**Kick-off memo: suction pool cleaner**

We make pool hoses and fittings and sell spares through pool shops. Those shops want a cleaner head for owners of in-ground pools who now vacuum by hand. It should run on the pool's filter pump alone, with no electricity at the head. Plan for 30,000 a year.

**What it must do**
- Clean floor and walls to 3 m depth, covering 100 m² in a six-hour filter run, with a path at least 300 mm wide.
- Work at 5 to 6 m³/h and 0.3 bar of suction at the head.
- Carry sand, leaves and grit up to 6 mm to the leaf trap in the hose line.
- Cross drain covers standing 5 mm proud. Pass a 450 mm gap behind a ladder, and not stay caught in corners or on 43 mm ladder rails.
- Rest upright on the floor when the pump stops.

**What it connects to**
- Our 38 mm hose, in twelve 1 m sections. Its soft cuff has a bore of 37.4 mm, tapering to 36.7 mm, 32 mm deep.
- The hose drags with about 5 N and must not wind up.
- Owners haul the head out by the hose: allow an 80 N pull.

**Life and service**
- Chlorinated or salt water at 5 to 35 °C, and sun on the deck.
- Two seasons of 900 hours before the first moving part wears out.
- Owners clear blockages and change wearing parts without tools. Those spares go through our existing trade.

**Mass and cost**
- No more than 1.8 kg dry, without hose.
- Factory cost of €20, without hose.

Processes and suppliers are open.

**Design reasoning**

## What the pool asks for

A head with no steering wanders, so I allow five passes over every spot: 5 × 100 m² / 360 min = 1.4 m²/min. With a path a little over 300 mm wide, that means 4.4 m/min. I aim for 5 m/min.

The load cases are:
- the hose's 5 N drag while the head holds on to a wall
- the 80 N haul along the tube
- 0.3 bar of suction on the swivel
- millions of cycles on whatever drives the head

## Making the water column do the walking

| Drive | At 5 m³/h and 0.3 bar | Verdict |
|---|---|---|
| Turbine, gears and wheels | 0.00139 m³/s × 30,000 Pa = 42 W, ample | Gears and bearings run in sand; too many pieces for €20 |
| Hinged flapper | Pulses the flow | A hard hinge and seat hammer and wear in grit |
| Soft diaphragm | Pulses the flow | One moulded piece, no hinge: chosen |

The diaphragm is a tube with a flat waist, 27 × 10 mm. At 5 m³/h the water runs through it at 1,389 cm³/s / 2.12 cm² = 6.5 m/s. The pressure drops and the waist pinches. Once the flow stops, hose suction on its outside and its own spring reopen it.

Each stop of the water jerks the head toward the side to which the tube leans, so the tube leans 50° above the floor, forward. Five beats a second of 17 mm each make 5 m/min.

The wall is 1.7 mm at the waist, in 75 Shore A polyurethane. I estimate that it shuts at 3.3 m³/h, and at 4.3 when cold or hardened. That is below the pump's 5, but needs a rig test.

The inner pipe widens from 22 to 25.5 mm bore, which recovers pressure. The gap between it and the outer pipe carries suction to the diaphragm's chamber.

## Holding on without sticking

A rigid shoe 300 mm wide would bridge the curve between floor and wall and lose its suction. A soft disc follows the curve.

Sealed at its rim, that disc would put the mouth's estimated 1.2 kPa under 0.077 m² of sheet: 93 N, too much for small steps. So skids hold the rim 1 mm off the floor, and holes let in more water. The low rim alone would push a 6 mm grain along, so eight channels, 12 mm wide and 7 mm high, lead in from the front edge. They open 8 × 12 mm × 6 mm = 576 mm² more than the gap does, as much as twenty 6 mm holes, so the front has none of these and the grip stays. I estimate 0.3 kPa under the sheet outside the mouth: 0.3 kPa × 0.070 m² + 1.2 kPa × 0.0069 m² = 29 N. At a friction of 0.3 that holds 9 N, against 5 N of hose and 1.4 N of weight under water. But that is at 5 m³/h. The waist shuts at 3.3, which leaves 29 N × (3.3 / 5)² = 13 N and holds 4 N: missed. The hose also pulls 355 mm off the wall, and 5 N × 355 mm = 1.8 N m tips the head over the sole's edge, against 13 N × 56 mm = 0.7 N m. Intakes, foot and tube must be worked out anew.

The main disc is 405 mm over its fins, between the 300 mm path and the 450 mm gap. Ten slits let its rear bend. An upper disc with staggered slits covers them out to 144 mm radius.

The sole's edge is bevelled, and a ramp under the disc's hub carries the slope on to 10 mm above the floor, for drain covers.

## Staying upright when the pump stops

Steel alone could right the head, but it adds mass to lift and to hold on a wall. I put about 200 cm³ of foam some 200 mm above the floor, and two steel bars low down, of 66 g and 163 g. The foam displaces 2 N of water; without it the head would weigh about 3.2 N under water instead of 1.4 N.

Steel bar is cheap but rusts in pool water, even when zinc plated. Each bar passes through a web of the body and is sealed by two identical cases.

## Turning freely and keeping out of corners

Suction pushes the hose adapter into its bearing with 0.03 N/mm² × π × 22.3² = 47 N. At a friction of 0.2 and a radius of 24 mm, it takes 0.23 N m to turn. A sideways force of 1 N from the hose at 230 mm gives that. There are no motors or cables.

Two polyethylene washers take the thrust. The swivel nut seats on the collar, so tightening can't remove the 0.6 mm end play. An O-ring grips the nut against working loose.

A loose ring wheel of 360 mm rolls along walls. Its widest opening, between hub and first ring, is 28 mm, so a 43 mm rail can't enter.

## Joints for wet hands

The outer pipe comes off with a hand nut to clear a blockage. The diaphragm, with its inner pipe, pulls out through the foot by a tab once the footpad is off. Footpad and discs are stretched on, with no fasteners.

In the 80 N haul, the swivel nut's thread carries 80 N / (1.5 turns × 165 mm × 0.75 mm) = 0.43 MPa, and the glued collar 80 N / 1,650 mm² = 0.05 MPa, where glued plastics hold several. Tightening the nut to 3 N m adds about 3 N m / (0.2 × 53 mm) = 280 N, or 1.5 MPa; whether its shallow PP thread creeps and jumps has to be worked out.

## Materials and processes at 30,000 a year

This volume pays for moulds. Chlorine rules out acetal and exposed zinc.

| Pieces | Material | Process and what it asks of the shape |
|---|---|---|
| Body, outer pipe, swivel collar | ASA | Injection moulded; drafted bores, slides |
| Wing shell, ballast cases, compression ring | ASA | Injection moulded; even walls, draft |
| Hand nut, swivel nut | PP | Injection moulded; thread shallow enough to strip off the core |
| Hose adapter, inner pipe, inlet plate, retaining ring, deflector | PP | Injection moulded; draft along the bores |
| Thrust washers | HDPE | Injection moulded; gated at the edge, clear of the running faces |
| Diaphragm | TPU, 75 Shore A | Injection moulded; parting line off the folds |
| Footpad, both discs | TPU | Injection moulded; small undercuts strip off, the footpad's outer groove needs slides |
| Float | Closed-cell foam | Expanded in a shut mould |
| Ballast bars | Mild steel, zinc plated | Sawn from flat bar |
| Gasket | EPDM | Die-cut |

Bought: four 3.5 × 13 stainless screws and the 50 × 2 O-ring. The hose with its cuff is our own.

## Assembly and service

1. Slide the hand nut up the outer pipe and spring the compression ring on. Glue on the collar, then add O-ring, adapter with washers, and swivel nut.
2. Weld the ballast into the body, lay in the gasket, and join body and pipe with the hand nut.
3. Press the float into the shell, screw the shell on, and clip in the inlet plate.
4. Join diaphragm, inner pipe and retaining ring, and feed them in through the foot.
5. Stretch on the footpad, then the upper disc, then the main disc.
6. Add deflector and hose.

To change discs, footpad or diaphragm, run steps 5 and 4 backwards.

## Check against the brief

These changes aren't yet in the model that follows, and they hold up its release: the reworked nose, front rim and wall grip, the hose weights and the regulating valve.

| Target | Verdict |
|---|---|
| 100 m² in six hours | To be tested: 0.31 m × 5 m/min × 360 min = 560 m² swept, if the speed holds |
| Path of 300 mm | Met in width: 314 mm at the disc's valleys; cleaning right out to them is to be tested |
| 450 mm gap | Met in width, with 405 mm; entering it askew is to be tested |
| 5 to 6 m³/h, 0.3 bar | To be tested; what the waist can't pass needs a regulating valve at the hose's far end |
| Walls, 3 m depth | Missed in grip, by the sums above, and head-on at an upright wall, which the fins can't reach; the rest to be tested |
| Grit of 6 mm | Missed at the rim between the channels: passages are 7 mm or more in the channels, and behind the disc while the diaphragm is open, but elsewhere the rim's edge lies only 1 to 3.3 mm above the floor and pushes a 6 mm grain along. The front edge slopes back toward each channel; whether grains that meet the rim between channels find their way in, and whether the disc rides over leaves, is to be tested. The front rim must be raised, or its channels set closer |
| 5 mm drain covers, corners, rails | Rails can't enter the deflector; the rest to be tested |
| Upright at rest | To be tested with the hose on: without it the weight acts 35 mm ahead of the foot's middle, inside the sole's 56 mm, by the sum below |
| Hose fit, no winding up | Spigot fits the cuff: 38.2 to 37.5 mm in 37.4 to 36.7 mm, a stretch of 2%, and of 5% at its 38.7 mm barb; free turning to be tested |
| 80 N haul | The glue carries it along the tube; the tightened threads, a sideways pull and the push-on cuff are to be tested |
| Chlorine, salt, sun, 5 to 35 °C | Materials chosen for it; ageing to be tested |
| Two seasons | To be tested: 1,800 h × 3,600 × 5 = 32 million beats |
| Service without tools | No tool for hand nut, diaphragm, footpad, discs and deflector; hand effort, and undoing the smooth swivel nut, to be tested. Shops can sell each wearing part singly |
| 1.8 kg | Met: about 1.5 kg |
| €20 | Not costed, so quotes are needed before release; served by the one-piece drive, stretched-on parts, sawn ballast and paired cases |

Weak spots, of which I accept only the last:
- The head lies flat with little to spare. With a front bar of 32 mm, its 1.62 N under water would act 57 mm ahead of the foot's middle, at the sole's front edge. The bar, 172 mm ahead of the foot's middle, is therefore 22 mm long, which takes off 0.26 N and brings the weight back to (1.62 N × 57 mm − 0.26 N × 172 mm) / 1.36 N = 35 mm. A hose that presses on the cuff with 1.36 N × 21 mm / 215 mm = 0.13 N still tips the nose down, so the hose needs weights, which have yet to be sized. A new lean of the tube moves the float too, so this sum must be repeated with the reworked nose.
- The deflector reaches 197 mm ahead of the fins. The strip along a wall is cleaned mainly as the head runs beside it, and head-on climbing depends on the rim giving way, though the channels stiffen it. At an upright wall that means 197 mm, more than the wheel's 180 mm radius: wheel size, tube length and lean must be worked out anew, and a steeper tube may shorten the stride.
- The discs' 100.4 mm bore must pass a 122 mm sole, a 22% stretch if the sole doesn't yield. This stays open: the force by hand must be worked out, and the sole made smaller if it is too great.
- The swivel's running gap leaks a little, which does no harm under water.

design.py (build123d, millimetres) builds the pieces and their assembly, and ends with product, the parts list, where each made piece names the folder of its shop programs. Its other words: bodies: what moves as one, the first standing still; joins: how the copies of a body hold; joints: a tree, each at 0 in the pose drawn; holds_by: the pair that keeps a setting, or hand, or load; stops: copies that meet at the end of a range; rolls: how it runs on the floor; order: each copy with the way it comes from, and how far; show: about six seconds of the product at work; comes_out: pulls right out; along: threaded on before the wire is fixed; limbs: a latch, tab or flap that bends as part of its piece; yearly: how many are made in a year; spec: the ratings, loads, sizes and flows of such a product; lead: screwed in along its way; aside: pushed off its place meanwhile; tools: tool points with their payload. Part 1 of 2:

FILE: design.py
"""Suction pool cleaner with a diaphragm drive, a double disc and a ring deflector.

The filter pump draws water under the discs, through the diaphragm and up the inner pipe. The diaphragm's waist
shuts and reopens about five times a second, and each stop of the water jerks the head a step along +Y.
"""
import functools
import math

from build123d import *


DRAFT = 1
WALL = 2.5
PLAY = 0.2  # a side, between moulded pieces

# The tube leans toward the way of travel. Heights named _AT run along it, from where its axis meets the floor.
LEAN = 50
AXIS_Y = -26
TUBE = Pos(0, AXIS_Y, 0) * Rot(LEAN - 90, 0, 0)  # Z along the tube, Y toward the keel
BACK = Rot(90, 0, 0)  # in the tube's frame: Y along the tube, Z toward the tower
FLOOR = TUBE.inverse()

# Footpad
MOUTH_R, NECK_R = 47, 49.8
SOLE_R, TREAD_R, SOLE_H, SOLE_EDGE, TREAD_GROOVE = 61, 56, 10, 2.4, 2.6
SLOT_W, SLOT_H, SLOT_ANGLES, REAR_SLOT_W = 16, 7, (22.5, 67.5, 112.5), 46
RIM_Z, RIM_TOP, RIM_ROUND, LIP_W, LIP_LEAD = 25, 35, 4.5, 12, (1.8, 1.2)
RIM = [(0, -70), (26, -69), (64, -27), (65, 0), (64, 29), (49, 56), (42, 58), (34, 71), (0, 72)]
LUG_X, LUG_T, LUG_Y = 60.5, 2.8, (-4, 22)
VENT_X, VENT_W, VENT_Z, VENT_H = 21, 31, 19.5, 8
KEY_W, KEY_R = 6, 54
# The lip laps the flange by 5 mm, which their two lead-ins span; it is stretched on by hand, by 9%.
FLANGE_Z, FLANGE_T, FLANGE_INSET, FLANGE_LEAD = 27.8, 4.4, 7, (3.2, 2.2)
RIM_WALL, GROOVE_ROUND, LIP_RAMP = 2.8, 2, (3.5, 0.9)
LOCATOR_AT, LOCATOR_W = 17, 2  # ribs in the groove that centre the flange

# Discs, of 90 Shore A; they are soft, and are drawn as moulded
DISC_R, DISC_T, CAP_R, CAP_T = 202.5, 2.3, 144, 1.8
DISC_BORE_R, HUB_R, SKIRT_R = NECK_R + 0.4, 76, 140
HUB_Z = SOLE_H + 0.1
RAMP_R, RAMP_H = SOLE_R + 1, 3
TONGUES, VALLEY_R, TONGUE_R, STUB_R, TONGUE_W = 48, 160, 179, 172, 10
FIN_ROOT_R, FIN_H, FIN_T, FIN_TIP = 147, 28, 3.6, 4
CLOSE_FINS = 105  # degrees each way from the rear; further forward every second tongue has a fin
HOLE_D, HOLE_RINGS, HOLE_STEP = 6, (104, 121, 138), 15
# The intake is 660 mm2 under the rim, 670 of channels and 565 of large holes, all through the sole's slots, and 495 of vents.
# At 5 m3/h two thirds of the water sweep the floor, with 0.3 kPa under the discs and 1.2 kPa in the mouth: a grip of 30 N.
INTAKE_D, INTAKE_R, INTAKE_ANGLES = 12, 87, (-157.5, -135, 135, 157.5, 180)
SKID_H, SKID_W, SKID_FROM, SKID_RAMP = 1, 2, 143, 4
CHANNEL_W, CHANNEL_H, CHANNEL_FROM, CHANNEL_R = 12, 7, 95, 154  # for grit of 6 mm; ahead of the upper disc they replace the stubs between the fins
SLIT_W, SLIT_R, SLIT_STEP, CAP_SLITS = 1.2, 84, 22.5, 9
CAP_SPAN, CAP_RING_R, CAP_CORNER = 122, 64, 22
STUD_D, STUD_HEAD_D, STUD_R, STUD_ANGLE = 5, 6, 57, 140
DISC_SWING, DISC_TURNED = 15, -4

# Body
HOUSING = [(0, -33.5), (37, -32), (37, 32.5), (0, 34)]
HOUSING_ROUNDS = (29, 13)
HOUSING_DRAFT, LEDGE = 0.7, 1.5
SEAT_AT, SHOULDER_AT, CHAMBER_AT, CHAMBER_R = 82, 135, 168, 26.5
SOCKET_AT, NECK_AT, SOCKET_R, PORT_R = 216, 238, 22.2, 18
WEB_T, KEEL_RIM_W, BODY_RIM_W, KEEL_RIM_T = 3, 10, 16, 3.4
KEEL_Z, KEEL_SPLIT_AT, KEEL_DEPTH, KEEL_ROUND = 66, 258, 110, 16
CHIN_Y = DISC_R - 6.5  # behind the fins' tips, so that these meet a ledge first
NUT_ROOM_AT, NUT_ROOM = 208, 42
DOWEL_D, DOWEL_L, DOWEL_Y = 6, 7, 93
SADDLES = [(44, 122), (38, 181)]  # half the spacing of the screws, and their place along the tube
SADDLE_H, SADDLE_T, SADDLE_W, BOSS_D, BOSS_SEAT = 58, 4.2, 16, 8, 1
SPINE_AT = (162, 178)
HEEL_WEB = [(-53, FLANGE_Z + 1), (-55.5, 37), (-55.5, 83), (8, 83), (-15, FLANGE_Z + 1)]

# Ballast: two steel bars, each through a window in a web of the body and sealed from the water by two cases, one on each side.
# With the float they leave the head about 140 g heavy under water, 35 mm ahead of the foot's middle, so that it lies flat with the pump off.
# The hose weights must keep the hose from pressing its nose down.
KEEL_WEIGHT, KEEL_WEIGHT_PLACE = (32, 12, 22), (172, 84)  # the bar's section and length, and its y and z
HEEL_WEIGHT, HEEL_WEIGHT_PLACE = (10, 40, 52), (-47, 59.5)
BALLAST = ((KEEL_WEIGHT, KEEL_WEIGHT_PLACE), (HEEL_WEIGHT, HEEL_WEIGHT_PLACE))
CASE_WALL, CASE_DRAFT, CASE_CORNER, CASE_ROUND = 2.2, 0.5, 0.3, 2
CASE_LAP, CASE_STEP = 3, 1.3  # the step joint over which a case is solvent-welded to the web

# Wing shell, in the plane of its wings: X across, Y along the tube, Z above the tube's axis
WING_Z, SKIRT_Z, WING_ROUND, SHELL_DRAFT = 73, 45, 2.5, 2
WING = [(37, 27), (38, 78), (115, 231), (112, 244), (100, 255), (82, 255), (81, 249), (28, 236)]
WING_SLOTS = [((59, 153), (100, 233)), ((40, 154), (81, 237)), ((40, 195), (57, 230))]
WING_SLOT_W, SLOT_WALL, SLOT_DEPTH = 9, 1.6, 8
TOWER_W, TOWER_END, TOWER_DRAFT, TOWER_ROUND, TOWER_BEND = 64, 221, 2.5, 8, 50
TOWER_FACE = [(22, 71), (172, 165), (208, 168)]
TOWER_SLOTS, TOWER_SLOT_X, TOWER_SLOT_W = [(44, 71), (83, 121)], 14, 10.5
PANEL_W, PANEL_FROM, PANEL_T, NOTCH_AT, NOTCH_RELIEF = 41, 130, 0.7, 30, (4, 4)
WINDOW_Y, WINDOW_W, WINDOW_Z = 151, 10, (85, 127)
AIR_HOLE_D, AIR_HOLE_Z = 5, 156  # in the tower's end wall, just under its peak
SCREW_PILOT, SCREW_HOLE = 2.8, 4  # for 3.5 mm thread-forming screws
FLOAT_KEEL, FLOAT_HEEL, FLOAT_GAP, FLOAT_STEP, FLOAT_TIP = [(158, 83), (204, 155)], 142, 0.6, (128, 5), (92, 6)

# Inlet plate, diaphragm and inner pipe
PLATE_T, PLATE_HOLE_R, RECESS_H = 3, 20, 3
CLIP_Y, CLIP_W, CLIP_T, CLIP_L, BARB, BARB_AT, BARB_L, BARB_PLAY = 8, 10, 1.8, 26, 0.8, 62, 5, 0.3
CLIP_X = HOUSING[1][0] - WALL - PLAY
INLET_AT = SEAT_AT - PLATE_T - RECESS_H
DIAPHRAGM_L, DIAPHRAGM_T, INLET_R, INLET_FLANGE_R, BEAD = 134, 2.4, 17, 23.3, 1
# In polyurethane of 75 Shore A (12 MPa), with the losses of waist and pipe, this waist shuts at 3.3 m3/h, and at 4.3 when it is
# hard or cold (20 MPa). The pump draws 5 to 6 m3/h; the regulating valve at the hose's far end lets the surplus by.
WAIST_AT, WAIST, WAIST_T, WAIST_L, TAB = 140, (27, 10), 1.7, 50, (2.5, 12, 12)
OUTLET_AT = INLET_AT + DIAPHRAGM_L
# The inner pipe widens upward, so that the pressure which the chamber takes from its end is high.
INNER_BORE_R, INNER_T, INNER_LIP_R, INNER_END_AT = 11, 1.6, 15, 392
# The cuff is pushed over the pipe's barb by hand. The ring then slides on without squeeze, and keeps the cuff from lifting off the barb.
CUFF_L, CUFF_R, CUFF_GRIP, CUFF_MOUTH, CUFF_BEAD = 16, 15.1, 0.2, 0.8, 0.5
PIPE_BARB, PIPE_BARB_L = 0.5, 4
INNER_AT = OUTLET_AT - CUFF_L
RING_H, RING_R, RING_AT = 4, 17.5, 200

# Outer pipe and its hand nut
PIPE_R, PIPE_T, PIPE_DRAFT = 20.3, 2.3, 0.5
GASKET_T, GASKET_SQUEEZE, GUIDE_T, GUIDE_L = 2, 0.4, 1.6, 32
PIPE_AT = SOCKET_AT + GASKET_T - GASKET_SQUEEZE
TAKE_UP = 1.2  # ring and keel stand so far clear of the body, so that all the hand nut's force bears on the gasket
KEEL_TIP = (57, 387)
KEEL_HOLES = [(70, 286, 36), (59, 328, 28), (50.5, 365, 19)]
THREAD_R, THREAD_DEPTH, THREAD_PITCH, THREAD_TURNS, THREAD_L = 25.5, 1.1, 4, 2, 13
NUT_BORE_R, NUT_THREAD_DEPTH, NUT_R, NUT_LIP_T, NUT_LIP_R = 26.8, 0.95, 29.2, 2.6, 22.6
NUT_RIBS, NUT_RIB, NUT_MOUTH_R, LAND_SLOPE = 12, (2.6, 2), NUT_BORE_R + 0.5, 3
SPLIT_RING_R, SPLIT_RING_H, SPLIT_W = 25.4, 3, 2
NUT_PARK_AT, NUT_PARK_R = 264, 33  # a relief in the keel, in which the hand nut waits clear of the split ring's seat

# Swivel, deflector and hose
COLLAR_AT, COLLAR_R, SWIVEL_AT = 389, 27.5, 420
SLEEVE_AT, SWIVEL_BORE_R, GLUE_STEP, GLUE_GAP = 390.5, 16.5, 0.2, 0.05
LAND_AT = SWIVEL_AT - THREAD_L  # the swivel nut seats on the collar here, on a land 1.9 mm wide, which sets the end play
PIPE_END_AT = LAND_AT - WALL
SWIVEL_TURNS, PILOT_L, PILOT_PLAY = 1.5, 12, 0.25
O_RING_R, O_RING_CORD, O_RING_SEAT_R, O_RING_SEAT_W = 25, 2, 25.25, 2.8  # for an O-ring 50 x 2, squeezed by 20%
WASHER_R, WASHER_T, SWIVEL_FLANGE_R, SWIVEL_FLANGE_T, END_PLAY = 25.4, 1.2, 25.2, 2.6, 0.6
SWIVEL_ROOM = 2 * WASHER_T + SWIVEL_FLANGE_T + END_PLAY
BAND_R, HUB_AT, JOURNAL_R = NUT_LIP_R - 0.3, 436.5, 20.2
CUFF_AT, SPIGOT_R, SPIGOT_L = 463, 19.1, 32  # the tapered spigot takes a 38 mm (1 1/2 inch) pool hose cuff
SPIGOT_TAPER, SPIGOT_BARB, SPIGOT_BARB_L = 0.35, 0.6, 8
DEFLECTOR_AT, DEFLECTOR_HUB_R, HUB_SLITS, HUB_SLIT = 447, 23.5, 10, (2, 6)
RINGS, RING_D, SPOKE, SPOKES_TURNED = (54, 84, 111, 136, 158, 178), 4.5, (3.2, 5.4), -31
HOSE_CUFF_L, HOSE_CUFF_R, HOSE_GRIP = 38, 22, 0.4
HOSE_R, HOSE_ROOT_R, HOSE_BORE_R, HOSE_PITCH = 20.5, 19.8, 18, 6
HOSE_BEND_R, HOSE_BEND, HOSE_TURNED = 152, 120, -36  # the first third of a 1 m section


def tan(degrees):
    return math.tan(math.radians(degrees))


def polar(radius, degrees):
    """A point on a disc, by its angle from the rear."""
    return radius * math.sin(math.radians(degrees)), -radius * math.cos(math.radians(degrees))


def on_tube(y, z):
    """A point of the middle plane, from the floor's frame into the tube's."""
    point = (FLOOR * Pos(0, y, z)).position
    return point.Y, point.Z


def both_sides(half):
    """A whole outline from its right half."""
    return half + [(-x, y) for x, y in reversed(half) if x]


def outline(points, plane=Plane.XY, rounds=()):
    """A closed polygon; rounds gives a radius for each corner, 0 for a sharp one."""
    with BuildSketch(plane) as sketch:
        with BuildLine():
            Polyline(*points, close=True)
        make_face()
        for point, radius in zip(points, rounds):
            if radius:
                fillet(sketch.vertices().sort_by_distance(point)[0], radius)
    face = sketch.sketch.face()
    return face if face.normal_at().dot(plane.z_dir) > 0 else -face


def inset(face, by):
    """The same outline, smaller all round."""
    inner = Face(face.outer_wire().offset_2d(-by, kind=Kind.INTERSECTION))
    return inner if inner.normal_at().dot(face.normal_at()) > 0 else -inner


def turned(points, rounds=()):
    """A body of revolution about Z from its half section."""
    return Solid.revolve(outline(points, Plane.XZ, rounds), 360, Axis.Z)


def above(plane, size=900):
    """All that lies on the plane's upper side."""
    return Solid.make_box(size, size, size, plane).moved(Location(-(plane.x_dir + plane.y_dir) * size / 2))


def thread(radius, depth, start, turns):
    """The ridge of the 53 x 4 closure thread: outward from a neck, or inward (depth below 0) from a nut's bore."""
    half, slope, root = 0.5 + abs(depth) * tan(30), tan(30), math.copysign(0.3, depth)
    crest = radius + depth + (0.08 if depth < 0 else 0)
    ridge = [(radius - root, start - half - 0.3 * slope), (crest, start - 0.5), (radius + depth, start + 0.5), (radius - root, start + half + 0.3 * slope)]
    with BuildPart() as part:
        with BuildLine() as helix:
            Helix(THREAD_PITCH, THREAD_PITCH * turns, radius, center=(0, 0, start))
        sweep(outline(ridge, Plane.XZ), helix.line, is_frenet=True)
    return part.part


def neck_thread(top, turns):
    return thread(THREAD_R, THREAD_DEPTH, top - THREAD_PITCH * turns - 1.6, turns)


def nut_thread(top, turns):
    """It bears on the lower flank of the thread of a neck that ends at top."""
    overlap = THREAD_R + THREAD_DEPTH - NUT_BORE_R + NUT_THREAD_DEPTH
    return thread(NUT_BORE_R, -NUT_THREAD_DEPTH, top - THREAD_PITCH * turns - 2.62 - overlap * tan(30), turns)


def rim_section(by, z):
    """The outline of the footpad's rim at a height, smaller all round by so much."""
    return inset(outline(both_sides(RIM), Plane.XY.offset(z)), by)


def foot_flange():
    """The body's flange, with a lead-in under its edge, and a little ridged so that it leaves its mould."""
    reach, top = RIM[3][0], FLANGE_Z + FLANGE_T
    steps = [(FLANGE_INSET + FLANGE_LEAD[0], FLANGE_Z), (FLANGE_INSET, FLANGE_Z + FLANGE_LEAD[1]), (FLANGE_INSET, top + 1)]
    with BuildPart() as flange:
        loft([rim_section(*step) for step in steps], ruled=True)
        ridge = both_sides([(0, FLANGE_Z - 1), (reach, FLANGE_Z - 1), (reach, top - reach * tan(HOUSING_DRAFT)), (0, top)])
        extrude(outline(ridge, Plane.XZ), 2 * reach, both=True, mode=Mode.INTERSECT)
    return flange.part


def flange_room():
    """The footpad's groove, eased at its bottom, and the opening in its lip, which is ramped below and has a lead-in above."""
    reach, top = RIM[3][0], FLANGE_Z + FLANGE_T
    steps = [(RIM_WALL + GROOVE_ROUND, FLANGE_Z), (RIM_WALL + 0.4, FLANGE_Z + 1), (RIM_WALL, FLANGE_Z + FLANGE_T / 2), (RIM_WALL + 0.4, top - 1), (RIM_WALL + GROOVE_ROUND, top),
             (LIP_W - LIP_RAMP[0], top + 0.05), (LIP_W, top + LIP_RAMP[1]), (LIP_W, RIM_TOP - LIP_LEAD[1]), (LIP_W - LIP_LEAD[0], RIM_TOP)]
    with BuildPart() as room:
        loft([rim_section(*step) for step in steps], ruled=True)
        with BuildSketch(Plane.XY.offset(RIM_Z)):
            with GridLocations(2 * LOCATOR_AT, 0, 2, 1):
                Rectangle(LOCATOR_W, 3 * reach)
            with GridLocations(0, 2 * LOCATOR_AT, 1, 2):
                Rectangle(3 * reach, LOCATOR_W)
            add(rim_section(FLANGE_INSET, 0), mode=Mode.SUBTRACT)
        extrude(amount=RIM_TOP - RIM_Z, mode=Mode.SUBTRACT)
    return room.part


def mouth():
    return turned([(0, 0), (MOUTH_R + 0.4, 0), (MOUTH_R, FLANGE_Z), (0, FLANGE_Z)])


def make_footpad():
    cap_top = HUB_Z + DISC_T + CAP_T
    with BuildPart() as pad:
        rim = outline(both_sides(RIM), Plane.XY.offset(RIM_Z))
        extrude(rim, RIM_TOP - RIM_Z)
        fillet(pad.edges().filter_by(Plane.XY), RIM_ROUND)
        add(flange_room(), mode=Mode.SUBTRACT)
        sole = [(0, 0), (TREAD_R, 0), (SOLE_R, SOLE_H - SOLE_EDGE - 0.4), (SOLE_R, SOLE_H - 0.4), (NECK_R, SOLE_H), (NECK_R, RIM_Z + 1), (0, RIM_Z + 1)]
        add(turned(sole))
        groove = [(NECK_R + 0.4, 0), (NECK_R + 0.4 + TREAD_GROOVE, 0), (NECK_R + TREAD_GROOVE, SLOT_H - 1), (NECK_R + 0.6, SLOT_H - 1)]
        add(turned(groove, (0, 0, 0.8, 0.8)), mode=Mode.SUBTRACT)
        # The lugs keep the discs down on the sole, and the key limits their swing.
        lug = [(LUG_Y[0] + 1, cap_top + 2 * PLAY), (LUG_Y[1] - 1, cap_top + 2 * PLAY), (LUG_Y[1], RIM_Z + RIM_ROUND), (LUG_Y[0], RIM_Z + RIM_ROUND)]
        for x in (LUG_X, -LUG_X - LUG_T):
            extrude(outline(lug, Plane.YZ.offset(x), (2, 2)), LUG_T)
        with Locations((0, KEY_R, SOLE_H - 1)):
            Box(KEY_W, KEY_R - MOUTH_R, RIM_Z - SOLE_H + 2, align=(Align.CENTER, Align.MAX, Align.MIN))
        add(mouth(), mode=Mode.SUBTRACT)
        # Water and dirt enter through the slots in the sole; the wide one trails.
        for angle, width in [(180, REAR_SLOT_W), *((side * a, SLOT_W) for a in SLOT_ANGLES for side in (1, -1))]:
            slot = outline(both_sides([(width / 2 + 2, 0), (width / 2, SLOT_H)]), Plane.XZ.offset(-SOLE_R - 1))
            extrude(slot.rotate(Axis.Z, angle), SOLE_R / 2, mode=Mode.SUBTRACT)
        # The vents in the neck lie above the discs, and stay open whatever lies under them.
        with BuildSketch(Plane.XZ.offset(-MOUTH_R / 2)):
            with Locations((VENT_X, VENT_Z), (-VENT_X, VENT_Z)):
                RectangleRounded(VENT_W, VENT_H, 1.5)
        extrude(amount=-MOUTH_R, taper=-DRAFT, mode=Mode.SUBTRACT)
    return pad.part


def dish(low, high, reach, bore=DISC_BORE_R):
    """The layer of the dished discs from low to high above the main disc's underside."""
    with BuildPart() as layer:
        with BuildSketch(Plane.XZ):
            with BuildLine():
                for z in (low, high):
                    middle = ((HUB_R + SKIRT_R) / 2, (HUB_Z + SKID_H) / 2 + z)
                    Line((bore, HUB_Z + z), (HUB_R, HUB_Z + z))
                    TangentArc((HUB_R, HUB_Z + z), middle, tangent=(1, 0))
                    TangentArc((SKIRT_R, SKID_H + z), middle, tangent=(-1, 0))
                    Line((SKIRT_R, SKID_H + z), (reach, SKID_H + z))
                Line((bore, HUB_Z + low), (bore, HUB_Z + high))
                Line((reach, SKID_H + low), (reach, SKID_H + high))
            make_face()
        revolve(axis=Axis.Z)
    return layer.part


def key_notch():
    """The notch in the discs' bore, whose ends meet the footpad's key at each end of the swing."""
    with BuildSketch() as notch:
        with Locations(Rot(0, 0, DISC_SWING), Rot(0, 0, -DISC_SWING)):
            Rectangle(KEY_W, 2 * KEY_R, align=(Align.CENTER, Align.MIN))
        Polygon((0, 0), polar(2 * KEY_R, 180 - DISC_SWING), polar(2 * KEY_R, 180 + DISC_SWING), align=None)
        Circle(KEY_R + 1, mode=Mode.INTERSECT)
        fillet([v for v in notch.vertices() if math.hypot(v.X, v.Y) > KEY_R and abs(v.X) > KEY_R * tan(DISC_SWING)], 1.5)
    return notch.sketch


def slits(angles):
    with BuildSketch() as cuts:
        for angle in angles:
            with Locations(Rot(0, 0, angle - 90) * Pos(SLIT_R + DISC_R / 2, 0)):
                SlotOverall(DISC_R, SLIT_W)
    return cuts.sketch


def fin():
    """One fin along +X. Its leading edge rises from the tip of the tongue, to ride up walls."""
    with BuildPart() as part:
        with BuildSketch(Plane.XZ):
            with BuildLine():
                tip = CenterArc((DISC_R - FIN_TIP, FIN_H - FIN_TIP), FIN_TIP, -35, 155)
                Polyline(tip @ 1, (FIN_ROOT_R, SKID_H + DISC_T), (FIN_ROOT_R, SKID_H + 1), (TONGUE_R - 0.5, SKID_H + 1), tip @ 0)
            make_face()
        extrude(amount=FIN_T, both=True)
        wedge = both_sides([(FIN_T / 2, 0), (FIN_T / 2 - 2 * FIN_H * tan(DRAFT), 2 * FIN_H)])
        extrude(outline(wedge, Plane.YZ), DISC_R + 1, mode=Mode.INTERSECT)
    return part.part


def skid():
    """One skid along +X, ramped at both ends. The skids keep the rim off the floor, so that water and sand pass under it."""
    end, top = TONGUE_R - 2, SKID_H + DISC_T / 2
    with BuildPart() as part:
        extrude(outline([(SKID_FROM, top), (SKID_FROM + 2 * SKID_RAMP, 0), (end - SKID_RAMP, 0), (end, top)], Plane.XZ), SKID_W, both=True)
        extrude(outline(both_sides([(SKID_W / 2 - 0.3, 0), (SKID_W / 2 + 0.3, top)]), Plane.YZ), DISC_R, mode=Mode.INTERSECT)
    return part.part


def channel(by=0):
    """The room of one grit channel along +X, or its outside, larger by so much. It ends where the dished sheet is as high."""
    half, top = CHANNEL_W / 2 + by, CHANNEL_H + by
    end = CHANNEL_R - 1 if by else DISC_R
    section = both_sides([(half + top * tan(DRAFT), 0), (half, top)])
    with BuildPart() as part:
        extrude(outline(section, Plane.YZ.offset(CHANNEL_FROM)), end - CHANNEL_FROM)
        if by:
            add(dish(DISC_T / 2, 2 * CHANNEL_H, DISC_R), mode=Mode.INTERSECT)
    return part.part


def studs():
    """Two dovetailed studs button the upper disc to the main one, flush, and keep their slits staggered."""
    with BuildPart() as part:
        with Locations([(*polar(STUD_R, side * STUD_ANGLE), HUB_Z + DISC_T) for side in (1, -1)]):
            Cone(STUD_D / 2, STUD_HEAD_D / 2, CAP_T, align=(Align.CENTER, Align.CENTER, Align.MIN))
    return part.part


def make_main_disc():
    pitch = 360 / TONGUES
    angles = [k * pitch for k in range(1 - TONGUES // 2, TONGUES // 2 + 1)]
    finned = [a for a in angles if abs(a) <= CLOSE_FINS or a % (2 * pitch) == 0]
    channels = [a for a in angles if abs(a) > CAP_SPAN and a not in finned]
    channel_roof, channel_room = channel(DISC_T), channel()
    edge = []
    for angle in angles:
        reach = TONGUE_R if angle in finned else CHANNEL_R if angle in channels else STUB_R
        half = math.degrees(TONGUE_W / 2 / reach)
        edge += [polar(reach, angle - half), polar(reach, angle + half), polar(VALLEY_R - 3, angle + pitch / 2)]
    slit_angles = [(k - CAP_SLITS / 2) * SLIT_STEP for k in range(CAP_SLITS + 1)]
    hole_angles = [k * HOLE_STEP for k in range(-180 // HOLE_STEP, 180 // HOLE_STEP)]
    with BuildPart() as disc:
        with BuildSketch(Plane.XY.offset(-1)) as plan:
            add(outline(edge))
            fillet(plan.vertices(), 1.5)
            add(slits(slit_angles), mode=Mode.SUBTRACT)
            add(key_notch(), mode=Mode.SUBTRACT)
            # Through the small holes the suction holds the upper disc down.
            with Locations([polar(r, a) for r in HOLE_RINGS for a in hole_angles if abs(a) <= CLOSE_FINS and a % (3 * HOLE_STEP)]):
                Circle(HOLE_D / 2, mode=Mode.SUBTRACT)
            # The large holes lie ahead of the upper disc and close to the hub, where the sole keeps the sheet off the floor.
            with Locations([polar(INTAKE_R, a) for a in INTAKE_ANGLES]):
                Circle(INTAKE_D / 2, mode=Mode.SUBTRACT)
        extrude(amount=RIM_Z)
        add(dish(0, DISC_T, DISC_R), mode=Mode.INTERSECT)
        with Locations([Rot(0, 0, a - 90) for a in channels]):
            add(channel_roof)
            add(channel_room, mode=Mode.SUBTRACT)
        # The ramp continues the slope of the sole, so that the head slides over drains.
        add(turned([(RAMP_R, HUB_Z + 1), (RAMP_R + 0.3, HUB_Z - RAMP_H), (RAMP_R + 1.5, HUB_Z - RAMP_H), (HUB_R - 1, HUB_Z), (HUB_R - 1, HUB_Z + 1)]))
        with Locations([Rot(0, 0, a - 90) for a in finned]):
            add([fin(), skid()])
        add(studs())
    return disc.part


def make_upper_disc():
    with BuildPart() as cap:
        with BuildSketch() as plan:
            Circle(CAP_R)
            Polygon((0, 0), polar(2 * CAP_R, CAP_SPAN), (0, 3 * CAP_R), polar(2 * CAP_R, -CAP_SPAN), align=None, mode=Mode.SUBTRACT)
            Circle(CAP_RING_R)
            for radius, corner in ((CAP_R, CAP_CORNER), (CAP_RING_R, CAP_CORNER / 3)):
                fillet([plan.vertices().sort_by_distance(polar(radius, side * CAP_SPAN))[0] for side in (1, -1)], corner)
            add(slits([(k - CAP_SLITS // 2) * SLIT_STEP for k in range(CAP_SLITS)]), mode=Mode.SUBTRACT)
            add(key_notch(), mode=Mode.SUBTRACT)
        extrude(amount=RIM_Z)
        add(dish(DISC_T, DISC_T + CAP_T, CAP_R + 1), mode=Mode.INTERSECT)
        add(studs(), mode=Mode.SUBTRACT)
    return cap.part


def housing_section(by, at):
    """The section of the body's lower chamber at a height along the tube, smaller than its outside by so much."""
    rear, front = HOUSING_ROUNDS
    section = outline(both_sides(HOUSING), Plane.XY.offset(at), (0, rear, front, 0, front, rear))
    return inset(section, by + (at - SEAT_AT) * tan(HOUSING_DRAFT)) if by or at != SEAT_AT else section


def housing(by, start, end):
    return Solid.extrude_taper(housing_section(by, start), (0, 0, end - start), HOUSING_DRAFT)


def funnel(by):
    """The cone that draws the lower chamber in to the round one."""
    wide = HOUSING[1][0] + 8
    return turned([(0, 0), (wide - by, 0), (wide - by, SHOULDER_AT - by / 3), (CHAMBER_R - by, CHAMBER_AT - by / 3), (0, CHAMBER_AT - by / 3)])


@functools.cache
def body_room():
    """The body's inside, from the foot to the floor of the pipe's socket."""
    floor = SOCKET_AT - WALL
    with BuildPart() as room:
        add(housing(WALL + LEDGE, SEAT_AT, CHAMBER_AT))
        add(funnel(WALL + 0.4), mode=Mode.INTERSECT)
        add(housing(WALL, -10, SEAT_AT))
        add(turned([(0, SHOULDER_AT), (CHAMBER_R - WALL, SHOULDER_AT), (THREAD_R - WALL, floor - 4), (PORT_R, floor), (0, floor)]))
    return room.part


def pipe_socket():
    return turned([(0, SOCKET_AT - WALL), (PORT_R, SOCKET_AT - WALL), (PORT_R, SOCKET_AT), (SOCKET_R, SOCKET_AT), (SOCKET_R + PLAY, NECK_AT - 0.8), (SOCKET_R + 1, NECK_AT), (0, NECK_AT)])


def keel_plate(points, rounds, rim_w):
    """A web in the middle plane, with a stiff rim."""
    side_view = outline(points, Plane.YZ, rounds)
    with BuildPart() as plate:
        extrude(side_view, rim_w / 2, both=True, taper=2 * DRAFT)
        for side in (1, -1):
            pocket = inset(side_view, KEEL_RIM_T).moved(Pos(side * WEB_T / 2, 0, 0))
            extrude(pocket if side > 0 else -pocket, rim_w, taper=-2 * DRAFT, mode=Mode.SUBTRACT)
    return plate.part


def keel_front(at):
    """How far the keel's front edge stands off the tube's axis."""
    return KEEL_DEPTH + (at - KEEL_SPLIT_AT) * (KEEL_TIP[0] - KEEL_DEPTH) / (KEEL_TIP[1] - KEEL_SPLIT_AT)


def weight_plane(place, side):
    """The face of the web on which a weight's case sits, in the floor's frame."""
    return Plane((side * WEB_T / 2, *place), x_dir=(0, side, 0), z_dir=(side, 0, 0))


def bar_section(size, by, plane=Plane.XY):
    """The section of a weight, larger all round by so much."""
    with BuildSketch(plane) as section:
        RectangleRounded(size[0] + 2 * by, size[1] + 2 * by, CASE_CORNER + by)
    return section.sketch


def saddle(reach, at):
    """A shelf across the tube, on a rib, to which the shell is screwed."""
    top, low, near, far = -SADDLE_H, SADDLE_T - SADDLE_H, at - SADDLE_W / 2, at + SADDLE_W / 2
    tip = reach + BOSS_D / 2 + 2.5
    with BuildPart() as shelf:
        angle = [(top, near), (top, far + 1), (0, far + 1), (0, far - WEB_T + 0.5), (low, far - WEB_T + 0.5), (low, near)]
        extrude(outline(angle, Plane.YZ), tip, both=True, taper=0.5)
        arms = both_sides([(0, -1), (CHAMBER_R - 4, -2), (tip - 0.2, low + 2), (tip - 0.2, top - 1)])
        extrude(outline(arms, Plane.XY.offset(near - 1)), 2 * SADDLE_W, mode=Mode.INTERSECT)
    return shelf.part


def screw_holes():
    """The seats of the shell's bosses in the saddles, and the screws' holes through them."""
    seat, hole, floor = BOSS_D / 2 + PLAY, SCREW_HOLE / 2, SADDLE_H - BOSS_SEAT - 0.4
    pin = turned([(0, SADDLE_H - SADDLE_T - 1), (hole, SADDLE_H - SADDLE_T - 1), (hole + 0.1, floor), (seat, floor), (seat + 0.3, SADDLE_H + 1), (0, SADDLE_H + 1)])
    return [pin.moved(BACK * Pos(side * x, at)) for x, at in SADDLES for side in (1, -1)]


def dowel_socket():
    foot = KEEL_SPLIT_AT - DOWEL_L - 1
    return turned([(0, foot), (DOWEL_D / 2 + 0.1, foot), (DOWEL_D / 2 + PLAY, KEEL_SPLIT_AT - 0.6), (DOWEL_D / 2 + 0.8, KEEL_SPLIT_AT), (0, KEEL_SPLIT_AT)]).moved(Pos(0, DOWEL_Y))


@functools.cache
def body_blank():
    """The body's outside: foot flange, chamber, threaded neck, keel, saddles and webs."""
    root = on_tube(AXIS_Y + KEEL_Z / tan(LEAN), KEEL_Z)
    keel = [root, on_tube(CHIN_Y, KEEL_Z), (KEEL_DEPTH, KEEL_SPLIT_AT), (NUT_ROOM, KEEL_SPLIT_AT), (NUT_ROOM, NUT_ROOM_AT), (0, NUT_ROOM_AT)]
    rounds = (0, KEEL_ROUND, 0, 0, 8)
    with BuildPart() as body:
        add(housing(LEDGE, SEAT_AT, CHAMBER_AT))
        add(funnel(0), mode=Mode.INTERSECT)
        add(housing(0, 0, SEAT_AT + WALL))
        add(turned([(0, SHOULDER_AT), (CHAMBER_R, SHOULDER_AT), (THREAD_R, SOCKET_AT - 6), (THREAD_R, NECK_AT), (0, NECK_AT)]))
        add(above(-Plane(FLOOR).offset(FLANGE_Z + 1)), mode=Mode.SUBTRACT)
        add(foot_flange().moved(FLOOR))
        add(neck_thread(NECK_AT, THREAD_TURNS))
        add(keel_plate(keel, rounds, BODY_RIM_W))
        with Locations((0, DOWEL_Y, KEEL_SPLIT_AT)):
            Cylinder(DOWEL_D / 2 + WALL, DOWEL_L + 1 + WALL, align=(Align.CENTER, Align.CENTER, Align.MAX))
        add([saddle(*place) for place in SADDLES])
        spine = [(0, SPINE_AT[0] - 30), *((-float_keel(at), at) for at in SPINE_AT), (0, SPINE_AT[1] + 8)]
        extrude(outline(spine, Plane.YZ, (0, 4, 4)), WEB_T / 2, both=True)
        extrude(outline([on_tube(*p) for p in HEEL_WEB], Plane.YZ, (0, 4, 3)), WEB_T / 2, both=True)
        for size, place in BALLAST:
            for side in (1, -1):
                seat = Plane(FLOOR * weight_plane(place, side).location)
                extrude(bar_section(size, CASE_STEP, seat), CASE_LAP, taper=CASE_DRAFT)
                extrude(bar_section(size, PLAY, seat.offset(-WEB_T / 2)), WEB_T / 2 + CASE_LAP, taper=-DRAFT, mode=Mode.SUBTRACT)
        # The inlet plate's clips catch in these windows.
        with Locations((0, CLIP_Y, BARB_AT + BARB_L / 2)):
            Box(2 * HOUSING[1][0] + 4, CLIP_W + 1, BARB_L + 2 * BARB_PLAY, mode=Mode.SUBTRACT)
    return body.part


def make_body():
    with BuildPart() as body:
        add(body_blank())
        add([body_room(), pipe_socket(), dowel_socket(), *screw_holes()], mode=Mode.SUBTRACT)
    return body.part


def tower_face(at):
    """The height of the tower's slanted face over the tube's axis."""
    (y0, z0), (y1, z1) = TOWER_FACE[:2]
    return z0 + (at - y0) * (z1 - z0) / (y1 - y0)


def float_keel(at):
    (y0, z0), (y1, z1) = FLOAT_KEEL
    return z0 + (at - y0) * (z1 - z0) / (y1 - y0)


@functools.cache
def tower(by):
    """The tower's outside, or a body smaller by so much; it runs on below the wings."""
    foot = SKIRT_Z - 10
    (y0, z0), knee, (y2, z2) = TOWER_FACE
    rise, lean = (knee[1] - z0) / (knee[0] - y0), (TOWER_END - y2) / (z2 - WING_Z)
    side = [(y0 - (z0 - foot) / rise, foot), (TOWER_END + (WING_Z - foot) * lean, foot), (y2, z2), knee]
    profile = outline(side, Plane.YZ, (0, 0, TOWER_ROUND + 1, TOWER_BEND))
    half = TOWER_W / 2 - by
    front = both_sides([(half + WING_Z * tan(TOWER_DRAFT), 0), (half - 2 * WING_Z * tan(TOWER_DRAFT), 3 * WING_Z)])
    with BuildPart() as part:
        extrude(inset(profile, by) if by else profile, TOWER_W, both=True)
        extrude(outline(front, Plane.XZ), -2 * TOWER_END, mode=Mode.INTERSECT)
        flanks = [f for f in part.faces() if abs(f.normal_at().X) > 0.9]
        fillet([e for f in flanks for e in f.edges() if e.center().Z > foot + by + 1], TOWER_ROUND - by)
    return part.part


def wing_plan(height, past=0):
    half = [(WING[0][0], WING[0][1] - past), *WING[1:]]
    rounds = [0, 20, 14, 14, 12, 0, 0, 0]
    return outline(both_sides(half), Plane.XY.offset(height), rounds + rounds[::-1])


def wing_slots(height, width):
    with BuildSketch(Plane.XY.offset(height)) as slots:
        for (x0, y0), (x1, y1) in WING_SLOTS:
            for side in (1, -1):
                SlotCenterPoint((side * (x0 + x1) / 2, (y0 + y1) / 2), (side * x1, y1), width)
    return slots.sketch


def wing_deck(by, foot, past):
    """The wings down to foot, smaller than their outside by so much, and running on past their lower end."""
    plan = inset(wing_plan(foot, past), by - (WING_Z - foot) * tan(SHELL_DRAFT))
    return Solid.extrude_taper(plan, (0, 0, WING_Z - by - foot), SHELL_DRAFT)


def float_window(side, reach=12):
    with BuildPart() as window:
        with BuildSketch(Plane.YZ.offset(side * (TOWER_W / 2 - 10))):
            with Locations((WINDOW_Y, sum(WINDOW_Z) / 2)):
                RectangleRounded(WINDOW_W, WINDOW_Z[1] - WINDOW_Z[0], 1.5)
        extrude(amount=side * reach, taper=-DRAFT)
    return window.part


def air_hole(reach=3 * WALL):
    """The air in the head of the tower leaves by this hole as the cleaner sinks."""
    with BuildPart() as hole:
        with BuildSketch(Plane.XZ.offset(WALL - TOWER_FACE[2][0])):
            with Locations((0, AIR_HOLE_Z)):
                Circle(AIR_HOLE_D / 2)
        extrude(amount=-reach, taper=-DRAFT)
    return hole.part


@functools.cache
def shell_room():
    """The inside of the wing shell, open below and at its lower end."""
    with BuildPart() as room:
        add(tower(WALL))
        add(above(-Plane.XY.offset(WING_Z - WALL - 1)), mode=Mode.SUBTRACT)
        add(wing_deck(WALL, SKIRT_Z - 1, 10))
    return room.part


def shell_end():
    """What lies past the shell's open lower end."""
    return above(Plane((0, WING[0][1], WING_Z), z_dir=(0, -1, tan(SHELL_DRAFT))))


def shell_slots():
    """The vents in wings and tower; they widen toward the outside."""
    with BuildPart() as cuts:
        extrude(wing_slots(WING_Z - SLOT_DEPTH, WING_SLOT_W - 0.4), SLOT_DEPTH + 1, taper=-1.5 * DRAFT)
        with BuildSketch(Plane.XY.offset(WING_Z)):
            for y0, y1 in TOWER_SLOTS:
                with Locations((TOWER_SLOT_X, (y0 + y1) / 2), (-TOWER_SLOT_X, (y0 + y1) / 2)):
                    SlotOverall(y1 - y0 + TOWER_SLOT_W / 2, TOWER_SLOT_W - 1, rotation=90)
        extrude(amount=WING_Z, taper=-0.6)
    return cuts.part


def make_wing_shell():
    with BuildPart() as shell:
        add(wing_deck(0, SKIRT_Z, 10))
        fillet(shell.edges().group_by(Axis.Z)[-1], WING_ROUND)
        add(tower(0) & above(Plane.XY.offset(WING_Z - 1)))
        # The badge panel stands a little proud of the tower's face.
        with BuildPart(mode=Mode.PRIVATE) as panel:
            add(tower(0).moved(Pos(0, 0, PANEL_T)))
            with BuildSketch(Plane.XY.offset(WINDOW_Z[1])):
                with Locations((0, PANEL_FROM)):
                    RectangleRounded(PANEL_W, TOWER_FACE[2][0] - TOWER_ROUND - PANEL_FROM, 3, align=(Align.CENTER, Align.MIN))
            extrude(amount=WING_Z, mode=Mode.INTERSECT)
        add(panel.part)
        add(shell_room(), mode=Mode.SUBTRACT)
        add(shell_end(), mode=Mode.SUBTRACT)
        extrude(wing_slots(WING_Z - SLOT_DEPTH, WING_SLOT_W + 2 * SLOT_WALL - 0.6), SLOT_DEPTH - 1, taper=-DRAFT)
        boss_foot = SADDLE_H - BOSS_SEAT - 0.4
        with Locations([(side * x, at, boss_foot) for x, at in SADDLES for side in (1, -1)]):
            add(turned([(SCREW_PILOT / 2 + 0.5, 0), (BOSS_D / 2 - 0.4, 0), (BOSS_D / 2, 0.4), (BOSS_D / 2 + 0.2, WING_Z - boss_foot - 1),
                        (0, WING_Z - boss_foot - 1), (0, WING_Z - WALL - boss_foot), (SCREW_PILOT / 2 - 0.1, WING_Z - WALL - boss_foot), (SCREW_PILOT / 2, 0.6)]))
        add([shell_slots(), float_window(1), float_window(-1), air_hole()], mode=Mode.SUBTRACT)
        with BuildSketch(Plane.XY.offset(SADDLE_H)):
            with Locations((0, NOTCH_AT)):
                RectangleRounded(PANEL_W, 20, 2, align=(Align.CENTER, Align.MAX))
            with Locations([(side * (PANEL_W - NOTCH_RELIEF[0]) / 2, NOTCH_AT) for side in (1, -1)]):
                SlotOverall(2 * NOTCH_RELIEF[1], NOTCH_RELIEF[0], rotation=90)
        extrude(amount=WING_Z / 2, taper=-DRAFT, mode=Mode.SUBTRACT)
    return shell.part


def make_float():
    """Closed-cell foam that fills the head of the tower; its two ribs catch in the tower's windows."""
    with BuildPart() as block:
        add(tower(WALL + FLOAT_GAP))
        for side in (1, -1):
            add(float_window(side) & tower(1))
        # Its lower end stands back from the tower's slots, so that air gets out.
        (start, low), (end, high) = FLOAT_KEEL
        step_at, step = FLOAT_STEP
        room = WALL + FLOAT_GAP + step + 1
        tip_at, tip = FLOAT_TIP
        side_view = [(FLOAT_HEEL, low), (start, low), (end, high), (end, 3 * WING_Z), (step_at, 3 * WING_Z), (step_at, tower_face(step_at) - room),
                     (tip_at, tower_face(tip_at) - room), (tip_at, tower_face(tip_at) - room - tip), (step_at, tower_face(step_at) - room - 2 * tip)]
        extrude(outline(side_view, Plane.YZ), TOWER_W / 2, both=True, taper=DRAFT, mode=Mode.INTERSECT)
    return block.part


def weight(size):
    """A length of bright flat bar along Z."""
    with BuildPart() as bar:
        Box(*size)
    return bar.part


def make_keel_weight():
    return weight(KEEL_WEIGHT)


def make_heel_weight():
    return weight(HEEL_WEIGHT)


def case_depth(size):
    return (size[2] - WEB_T) / 2 + PLAY


def case_bore(size):
    """How far a case's bore stands off its bar at the mouth; it narrows toward the floor."""
    return PLAY / 2 + case_depth(size) * tan(CASE_DRAFT)


def weight_case(size):
    """A cup over one end of a weight, with its mouth at z = 0."""
    with BuildPart() as case:
        extrude(bar_section(size, case_bore(size) + CASE_WALL), case_depth(size) + CASE_WALL, taper=CASE_DRAFT)
        fillet(case.edges().group_by(Axis.Z)[-1], CASE_ROUND)
        extrude(bar_section(size, case_bore(size)), case_depth(size), taper=CASE_DRAFT, mode=Mode.SUBTRACT)
        extrude(bar_section(size, CASE_STEP + GLUE_GAP), CASE_LAP + PLAY, taper=CASE_DRAFT, mode=Mode.SUBTRACT)
        loft([bar_section(size, CASE_STEP + 0.35), bar_section(size, CASE_STEP, Plane.XY.offset(0.5))], mode=Mode.SUBTRACT)
    return case.part


def make_keel_case():
    return weight_case(KEEL_WEIGHT)


def make_heel_case():
    return weight_case(HEEL_WEIGHT)


def make_inlet_plate():
    face = SEAT_AT - PLATE_T
    wall_x = HOUSING[1][0] - WALL
    with BuildPart() as plate:
        extrude(housing_section(WALL + PLAY, face), PLATE_T, taper=HOUSING_DRAFT)
        recess = INLET_FLANGE_R + PLAY
        add(turned([(recess + 0.3, INLET_AT), (recess + 2, INLET_AT), (recess + 2.2, face), (recess, face)]))
        add(turned([(0, face), (PLATE_HOLE_R + 0.5, face), (PLATE_HOLE_R, face + 0.5), (PLATE_HOLE_R, SEAT_AT), (0, SEAT_AT)]), mode=Mode.SUBTRACT)
        # Each clip ends in a tab, which a finger presses inward to free the plate.
        out, tip = CLIP_X, face - CLIP_L
        clip = [(out - CLIP_T - 0.4, face), (out - CLIP_T + 0.2, tip), (out - 0.2, tip), (out, BARB_AT), (wall_x + BARB + 0.2, BARB_AT),
                (wall_x + BARB + 0.2, BARB_AT + 1), (out + 0.1, BARB_AT + BARB_L), (out, face)]
        with BuildPart(mode=Mode.PRIVATE) as arm:
            extrude(outline(clip, Plane.XZ), CLIP_W, both=True)
            extrude(outline(both_sides([(CLIP_W / 2 - CLIP_L * tan(DRAFT), tip), (CLIP_W / 2, face)]), Plane.YZ), 2 * wall_x, mode=Mode.INTERSECT)
        with Locations(Pos(0, CLIP_Y), Pos(0, CLIP_Y) * Rot(0, 0, 180)):
            add(arm.part)
    return plate.part


def waist(outside=False):
    """The bore or the outside of the diaphragm's working length: round and thick at both ends, flat and thin between."""
    start, end = SEAT_AT + 4, INNER_AT - 2
    with BuildPart() as part:
        for step in range(-6, 7):
            reach, round_r = (WAIST_AT - start, INLET_R) if step < 0 else (end - WAIST_AT, INNER_BORE_R)
            share = (1 - math.cos(math.pi * step / 6)) / 2
            wall = WAIST_T + (DIAPHRAGM_T - WAIST_T) * share if outside else 0
            with BuildSketch(Plane.XY.offset(WAIST_AT + reach * step / 6)):
                Ellipse(*(size / 2 + (round_r - size / 2) * share + wall for size in WAIST))
        loft()
    return part.part


def inner_pipe_r(at):
    return INNER_BORE_R + INNER_T + (at - INNER_AT) * tan(PIPE_DRAFT)


def barb(by):
    """The half section of the inner pipe's barb, smaller by so much: a long lead-in, and a steeper back."""
    seat, end = inner_pipe_r(RING_AT) - by, INNER_AT + PIPE_BARB_L
    return [(seat - PIPE_BARB, INNER_AT), (seat + PIPE_BARB, end - 1), (seat + PIPE_BARB, end), (seat, end + 0.6)]


def diaphragm_ends():
    """The bores of the inlet and of the outlet cuff, which has a groove for the barb and a wide mouth."""
    start, end, seat = SEAT_AT + 4, INNER_AT - 2, inner_pipe_r(RING_AT) - CUFF_GRIP
    inlet = [(0, INLET_AT), (INLET_R + 2, INLET_AT), (INLET_R + 0.2, INLET_AT + 2), (INLET_R, start), (0, start)]
    outlet = [(0, end), (INNER_BORE_R, end), (INNER_BORE_R, INNER_AT), *barb(CUFF_GRIP), (seat, RING_AT + RING_H - 1),
              (seat + CUFF_MOUTH, RING_AT + RING_H + 0.5), (seat + CUFF_MOUTH + PLAY, OUTLET_AT), (0, OUTLET_AT)]
    return turned(inlet), turned(outlet)


def pull_tab():
    """The diaphragm is pulled out through the foot by this tab."""
    with BuildPart() as tab:
        with BuildSketch(Plane.XY.offset(INLET_AT)):
            with Locations((INLET_FLANGE_R - TAB[0], 0)):
                RectangleRounded(*TAB[:2], 1)
        extrude(amount=-TAB[2], taper=DRAFT)
    return tab.part


def diaphragm_blank():
    """The diaphragm's outside: a flange and a bead that grip the inlet plate, the waist, and a grooved cuff."""
    face, start, end = SEAT_AT - PLATE_T, SEAT_AT + 4, INNER_AT - 2
    with BuildPart() as tube:
        add(waist(outside=True))
        add(turned([(0, INLET_AT), (INLET_FLANGE_R, INLET_AT), (INLET_FLANGE_R, face), (PLATE_HOLE_R, face), (PLATE_HOLE_R, SEAT_AT),
                    (PLATE_HOLE_R + BEAD - PLAY, SEAT_AT + 0.2), (PLATE_HOLE_R + BEAD - PLAY, SEAT_AT + 1), (INLET_R + DIAPHRAGM_T, start), (0, start)]))
        # The ring stops on the high bead; the low one lies over the wide mouth, and gives way as the ring passes.
        stop, bead, top = CUFF_R + BEAD, CUFF_R + CUFF_BEAD, RING_AT + RING_H
        add(turned([(0, end), (INNER_BORE_R + DIAPHRAGM_T, end), (stop, RING_AT - 2), (stop, RING_AT), (CUFF_R, RING_AT), (CUFF_R, top),
                    (bead, top + 0.3), (bead, top + 1.2), (CUFF_R - PLAY, OUTLET_AT), (0, OUTLET_AT)]))
        add(pull_tab())
    return tube.part


def make_diaphragm():
    with BuildPart() as tube:
        add(diaphragm_blank())
        add([waist(), *diaphragm_ends()], mode=Mode.SUBTRACT)
    return tube.part


def ring(bore, radius, height, lead=0.4):
    """A plain ring with a lead-in at both ends of its bore."""
    return turned([(bore + lead, 0), (radius, 0), (radius - height * tan(DRAFT), height), (bore + lead, height), (bore, height - lead), (bore + height * tan(DRAFT) / 2, lead)])


def make_retaining_ring():
    with BuildPart() as part:
        add(ring(CUFF_R + CUFF_GRIP, RING_R, RING_H, 0.3))
    return part.part


def inner_pipe_room():
    return turned([(0, INNER_AT), *((inner_pipe_r(at) - INNER_T, at) for at in (INNER_AT, INNER_END_AT)), (0, INNER_END_AT)])


def make_inner_pipe():
    seat, top = inner_pipe_r(RING_AT), inner_pipe_r(INNER_END_AT)
    with BuildPart() as pipe:
        add(turned([(0, INNER_AT), *barb(0), (seat, OUTLET_AT), (INNER_LIP_R, OUTLET_AT), (INNER_LIP_R, OUTLET_AT + 1.2), (inner_pipe_r(OUTLET_AT), OUTLET_AT + 2),
                    (top, INNER_END_AT - 1.5), (top - 0.6, INNER_END_AT), (0, INNER_END_AT)]))
        add(inner_pipe_room(), mode=Mode.SUBTRACT)
    return pipe.part


def pipe_r(at):
    return PIPE_R - (at - NECK_AT) * tan(PIPE_DRAFT)


def glue_seat_r(at):
    """The pipe's end, to which the swivel collar is glued."""
    return pipe_r(at) - GLUE_STEP


def pipe_room():
    """The outer pipe's bore. Four ribs centre and stop the inner pipe; between them suction reaches the chamber."""
    entry, guide = pipe_r(PIPE_AT) - PIPE_T, inner_pipe_r(INNER_END_AT) + PLAY
    with BuildPart() as room:
        add(turned([(0, PIPE_AT), (entry + 0.4, PIPE_AT), (entry, PIPE_AT + 1), (pipe_r(PIPE_END_AT) - PIPE_T, PIPE_END_AT), (0, PIPE_END_AT)]))
        rib = [(PIPE_R, PIPE_END_AT - GUIDE_L - 12), (guide + 0.15, PIPE_END_AT - GUIDE_L + 6), (guide, INNER_END_AT + PLAY), (guide - INNER_T, INNER_END_AT + PLAY), (guide - INNER_T - 0.15, PIPE_END_AT), (PIPE_R, PIPE_END_AT)]
        with BuildPart(mode=Mode.PRIVATE) as one:
            extrude(outline(rib, Plane.XZ), GUIDE_T, both=True)
            wedge = both_sides([(GUIDE_T / 2 - 0.3, rib[0][1]), (GUIDE_T / 2 + 0.15, PIPE_END_AT)])
            extrude(outline(wedge, Plane.YZ), PIPE_R, mode=Mode.INTERSECT)
        add([one.part.rotate(Axis.Z, 45 + 90 * k) for k in range(4)], mode=Mode.SUBTRACT)
    return room.part

def outer_pipe_blank():
    """The outer pipe's outside: spigot, pierced keel and dowel."""
    foot, spigot, shoulder = KEEL_SPLIT_AT + TAKE_UP, SOCKET_R - PLAY, NECK_AT + TAKE_UP
    keel = [(0, NUT_PARK_AT), (NUT_PARK_R, NUT_PARK_AT), (NUT_ROOM, foot), (keel_front(foot), foot), KEEL_TIP, (0, KEEL_TIP[1])]
    rounds = (0, 0, 0, 0, 12)
    with BuildPart() as pipe:
        add(turned([(0, PIPE_AT), (spigot - 0.8, PIPE_AT), (spigot, PIPE_AT + 2), (spigot, shoulder), (pipe_r(shoulder), shoulder), (pipe_r(SLEEVE_AT - 1), SLEEVE_AT - 1),
                    (glue_seat_r(SLEEVE_AT), SLEEVE_AT), (glue_seat_r(PIPE_END_AT - 1), PIPE_END_AT - 1), (glue_seat_r(PIPE_END_AT) - 0.5, PIPE_END_AT), (0, PIPE_END_AT)]))
        add(keel_plate(keel, rounds, KEEL_RIM_W))
        with BuildSketch(Plane.YZ):
            for y, at, diameter in KEEL_HOLES:
                with Locations((y, at)):
                    Circle(diameter / 2)
        extrude(amount=WEB_T / 2, both=True, taper=-10, mode=Mode.SUBTRACT)
        # The dowel keeps this keel in line with the body's.
        with Locations((0, DOWEL_Y, foot)):
            add(turned([(0, -DOWEL_L), (DOWEL_D / 2 - 0.8, -DOWEL_L), (DOWEL_D / 2 - 0.1, 1 - DOWEL_L), (DOWEL_D / 2, 1), (0, 1)]))
    return pipe.part


def make_outer_pipe():
    with BuildPart() as pipe:
        add(outer_pipe_blank())
        add(pipe_room(), mode=Mode.SUBTRACT)
    return pipe.part


def make_gasket():
    with BuildPart() as gasket:
        with BuildSketch():
            Circle(SOCKET_R - PLAY)
            Circle(PORT_R, mode=Mode.SUBTRACT)
        extrude(amount=GASKET_T)
    return gasket.part


def make_compression_ring():
    """Split, so that it springs over the pipe's spigot; the hand nut's bore keeps it shut, and its lip presses it on the spigot's shoulder."""
    with BuildPart() as part:
        add(ring(PIPE_R + 0.1, SPLIT_RING_R, SPLIT_RING_H, 0.2))
        Box(2 * SPLIT_RING_R, SPLIT_W, 3 * SPLIT_RING_H, align=(Align.MIN, Align.CENTER, Align.CENTER), mode=Mode.SUBTRACT)
    return part.part


def land(radius):
    """The height of a nut's foot, and of the collar's land, over their outer edge."""
    return (NUT_R - radius) * tan(LAND_SLOPE)


def nut(room, turns):
    """A union nut, from the end of its neck at z = 0, with room under its lip."""
    top = room + NUT_LIP_T
    with BuildPart() as part:
        add(turned([(NUT_MOUTH_R, land(NUT_MOUTH_R) - THREAD_L), (NUT_R, -THREAD_L), (NUT_R - 0.3, top), (NUT_LIP_R + 0.4, top), (NUT_LIP_R, top - 0.4), (NUT_LIP_R, room),
                    (THREAD_R + PLAY, room), (THREAD_R + PLAY + 0.1, 1), (NUT_BORE_R - 0.1, 0.3), (NUT_BORE_R + 0.06, 0.8 - THREAD_L)], (0, 0, 2)))
        add(nut_thread(0, turns))
    return part.part


def make_hand_nut():
    with BuildPart() as part:
        add(nut(TAKE_UP + SPLIT_RING_H, THREAD_TURNS))
        with BuildSketch(Plane.XY.offset(-THREAD_L)):
            with PolarLocations(NUT_R, NUT_RIBS):
                RectangleRounded(2 * NUT_RIB[1], NUT_RIB[0], 1)
        extrude(amount=THREAD_L + TAKE_UP + SPLIT_RING_H, taper=DRAFT)
    return part.part


def make_swivel_nut():
    return nut(SWIVEL_ROOM, SWIVEL_TURNS)


def collar_room():
    """The collar's underside: the socket for the pipe, and the cored ring round it."""
    socket, sleeve = glue_seat_r(PIPE_END_AT) + GLUE_GAP, glue_seat_r(SLEEVE_AT) + GLUE_GAP
    return turned([(0, COLLAR_AT), (COLLAR_R - 1.7, COLLAR_AT), (COLLAR_R - 1.9, PIPE_END_AT), (socket + 2.2, PIPE_END_AT), (sleeve + 1.8, SLEEVE_AT),
                   (sleeve + 0.5, SLEEVE_AT), (sleeve, SLEEVE_AT + 0.5), (socket, PIPE_END_AT), (SWIVEL_BORE_R, PIPE_END_AT), (SWIVEL_BORE_R - 0.1, LAND_AT), (0, LAND_AT)])


def collar_bore():
    """The bearing in which the hose adapter's pilot runs."""
    bore = BAND_R + PILOT_PLAY
    return turned([(0, LAND_AT), (bore - 0.12, LAND_AT), (bore, SWIVEL_AT - 0.5), (bore + 0.4, SWIVEL_AT), (0, SWIVEL_AT)])


def make_swivel_collar():
    seat = LAND_AT + O_RING_SEAT_W
    with BuildPart() as collar:
        add(turned([(0, COLLAR_AT), (COLLAR_R, COLLAR_AT), (NUT_R, LAND_AT - WALL), (NUT_R, LAND_AT), (O_RING_SEAT_R, LAND_AT + land(O_RING_SEAT_R)), (O_RING_SEAT_R, seat), (THREAD_R, seat + 0.1),
                    (THREAD_R, SWIVEL_AT - 0.3), (THREAD_R - 0.3, SWIVEL_AT), (0, SWIVEL_AT)], (0, 0.6)))
        add(neck_thread(SWIVEL_AT, SWIVEL_TURNS))
        add([collar_room(), collar_bore()], mode=Mode.SUBTRACT)
    return collar.part


def make_o_ring():
    """It seals the swivel nut's mouth, and its friction, over 1 N m against the swivel's 0.2, keeps the nut from working loose."""
    with BuildPart() as part:
        Torus(O_RING_R + O_RING_CORD / 2, O_RING_CORD / 2)
    return part.part


def make_thrust_washer():
    with BuildPart() as washer:
        with BuildSketch():
            Circle(WASHER_R)
            Circle(NUT_LIP_R, mode=Mode.SUBTRACT)
        extrude(amount=WASHER_T)
    return washer.part
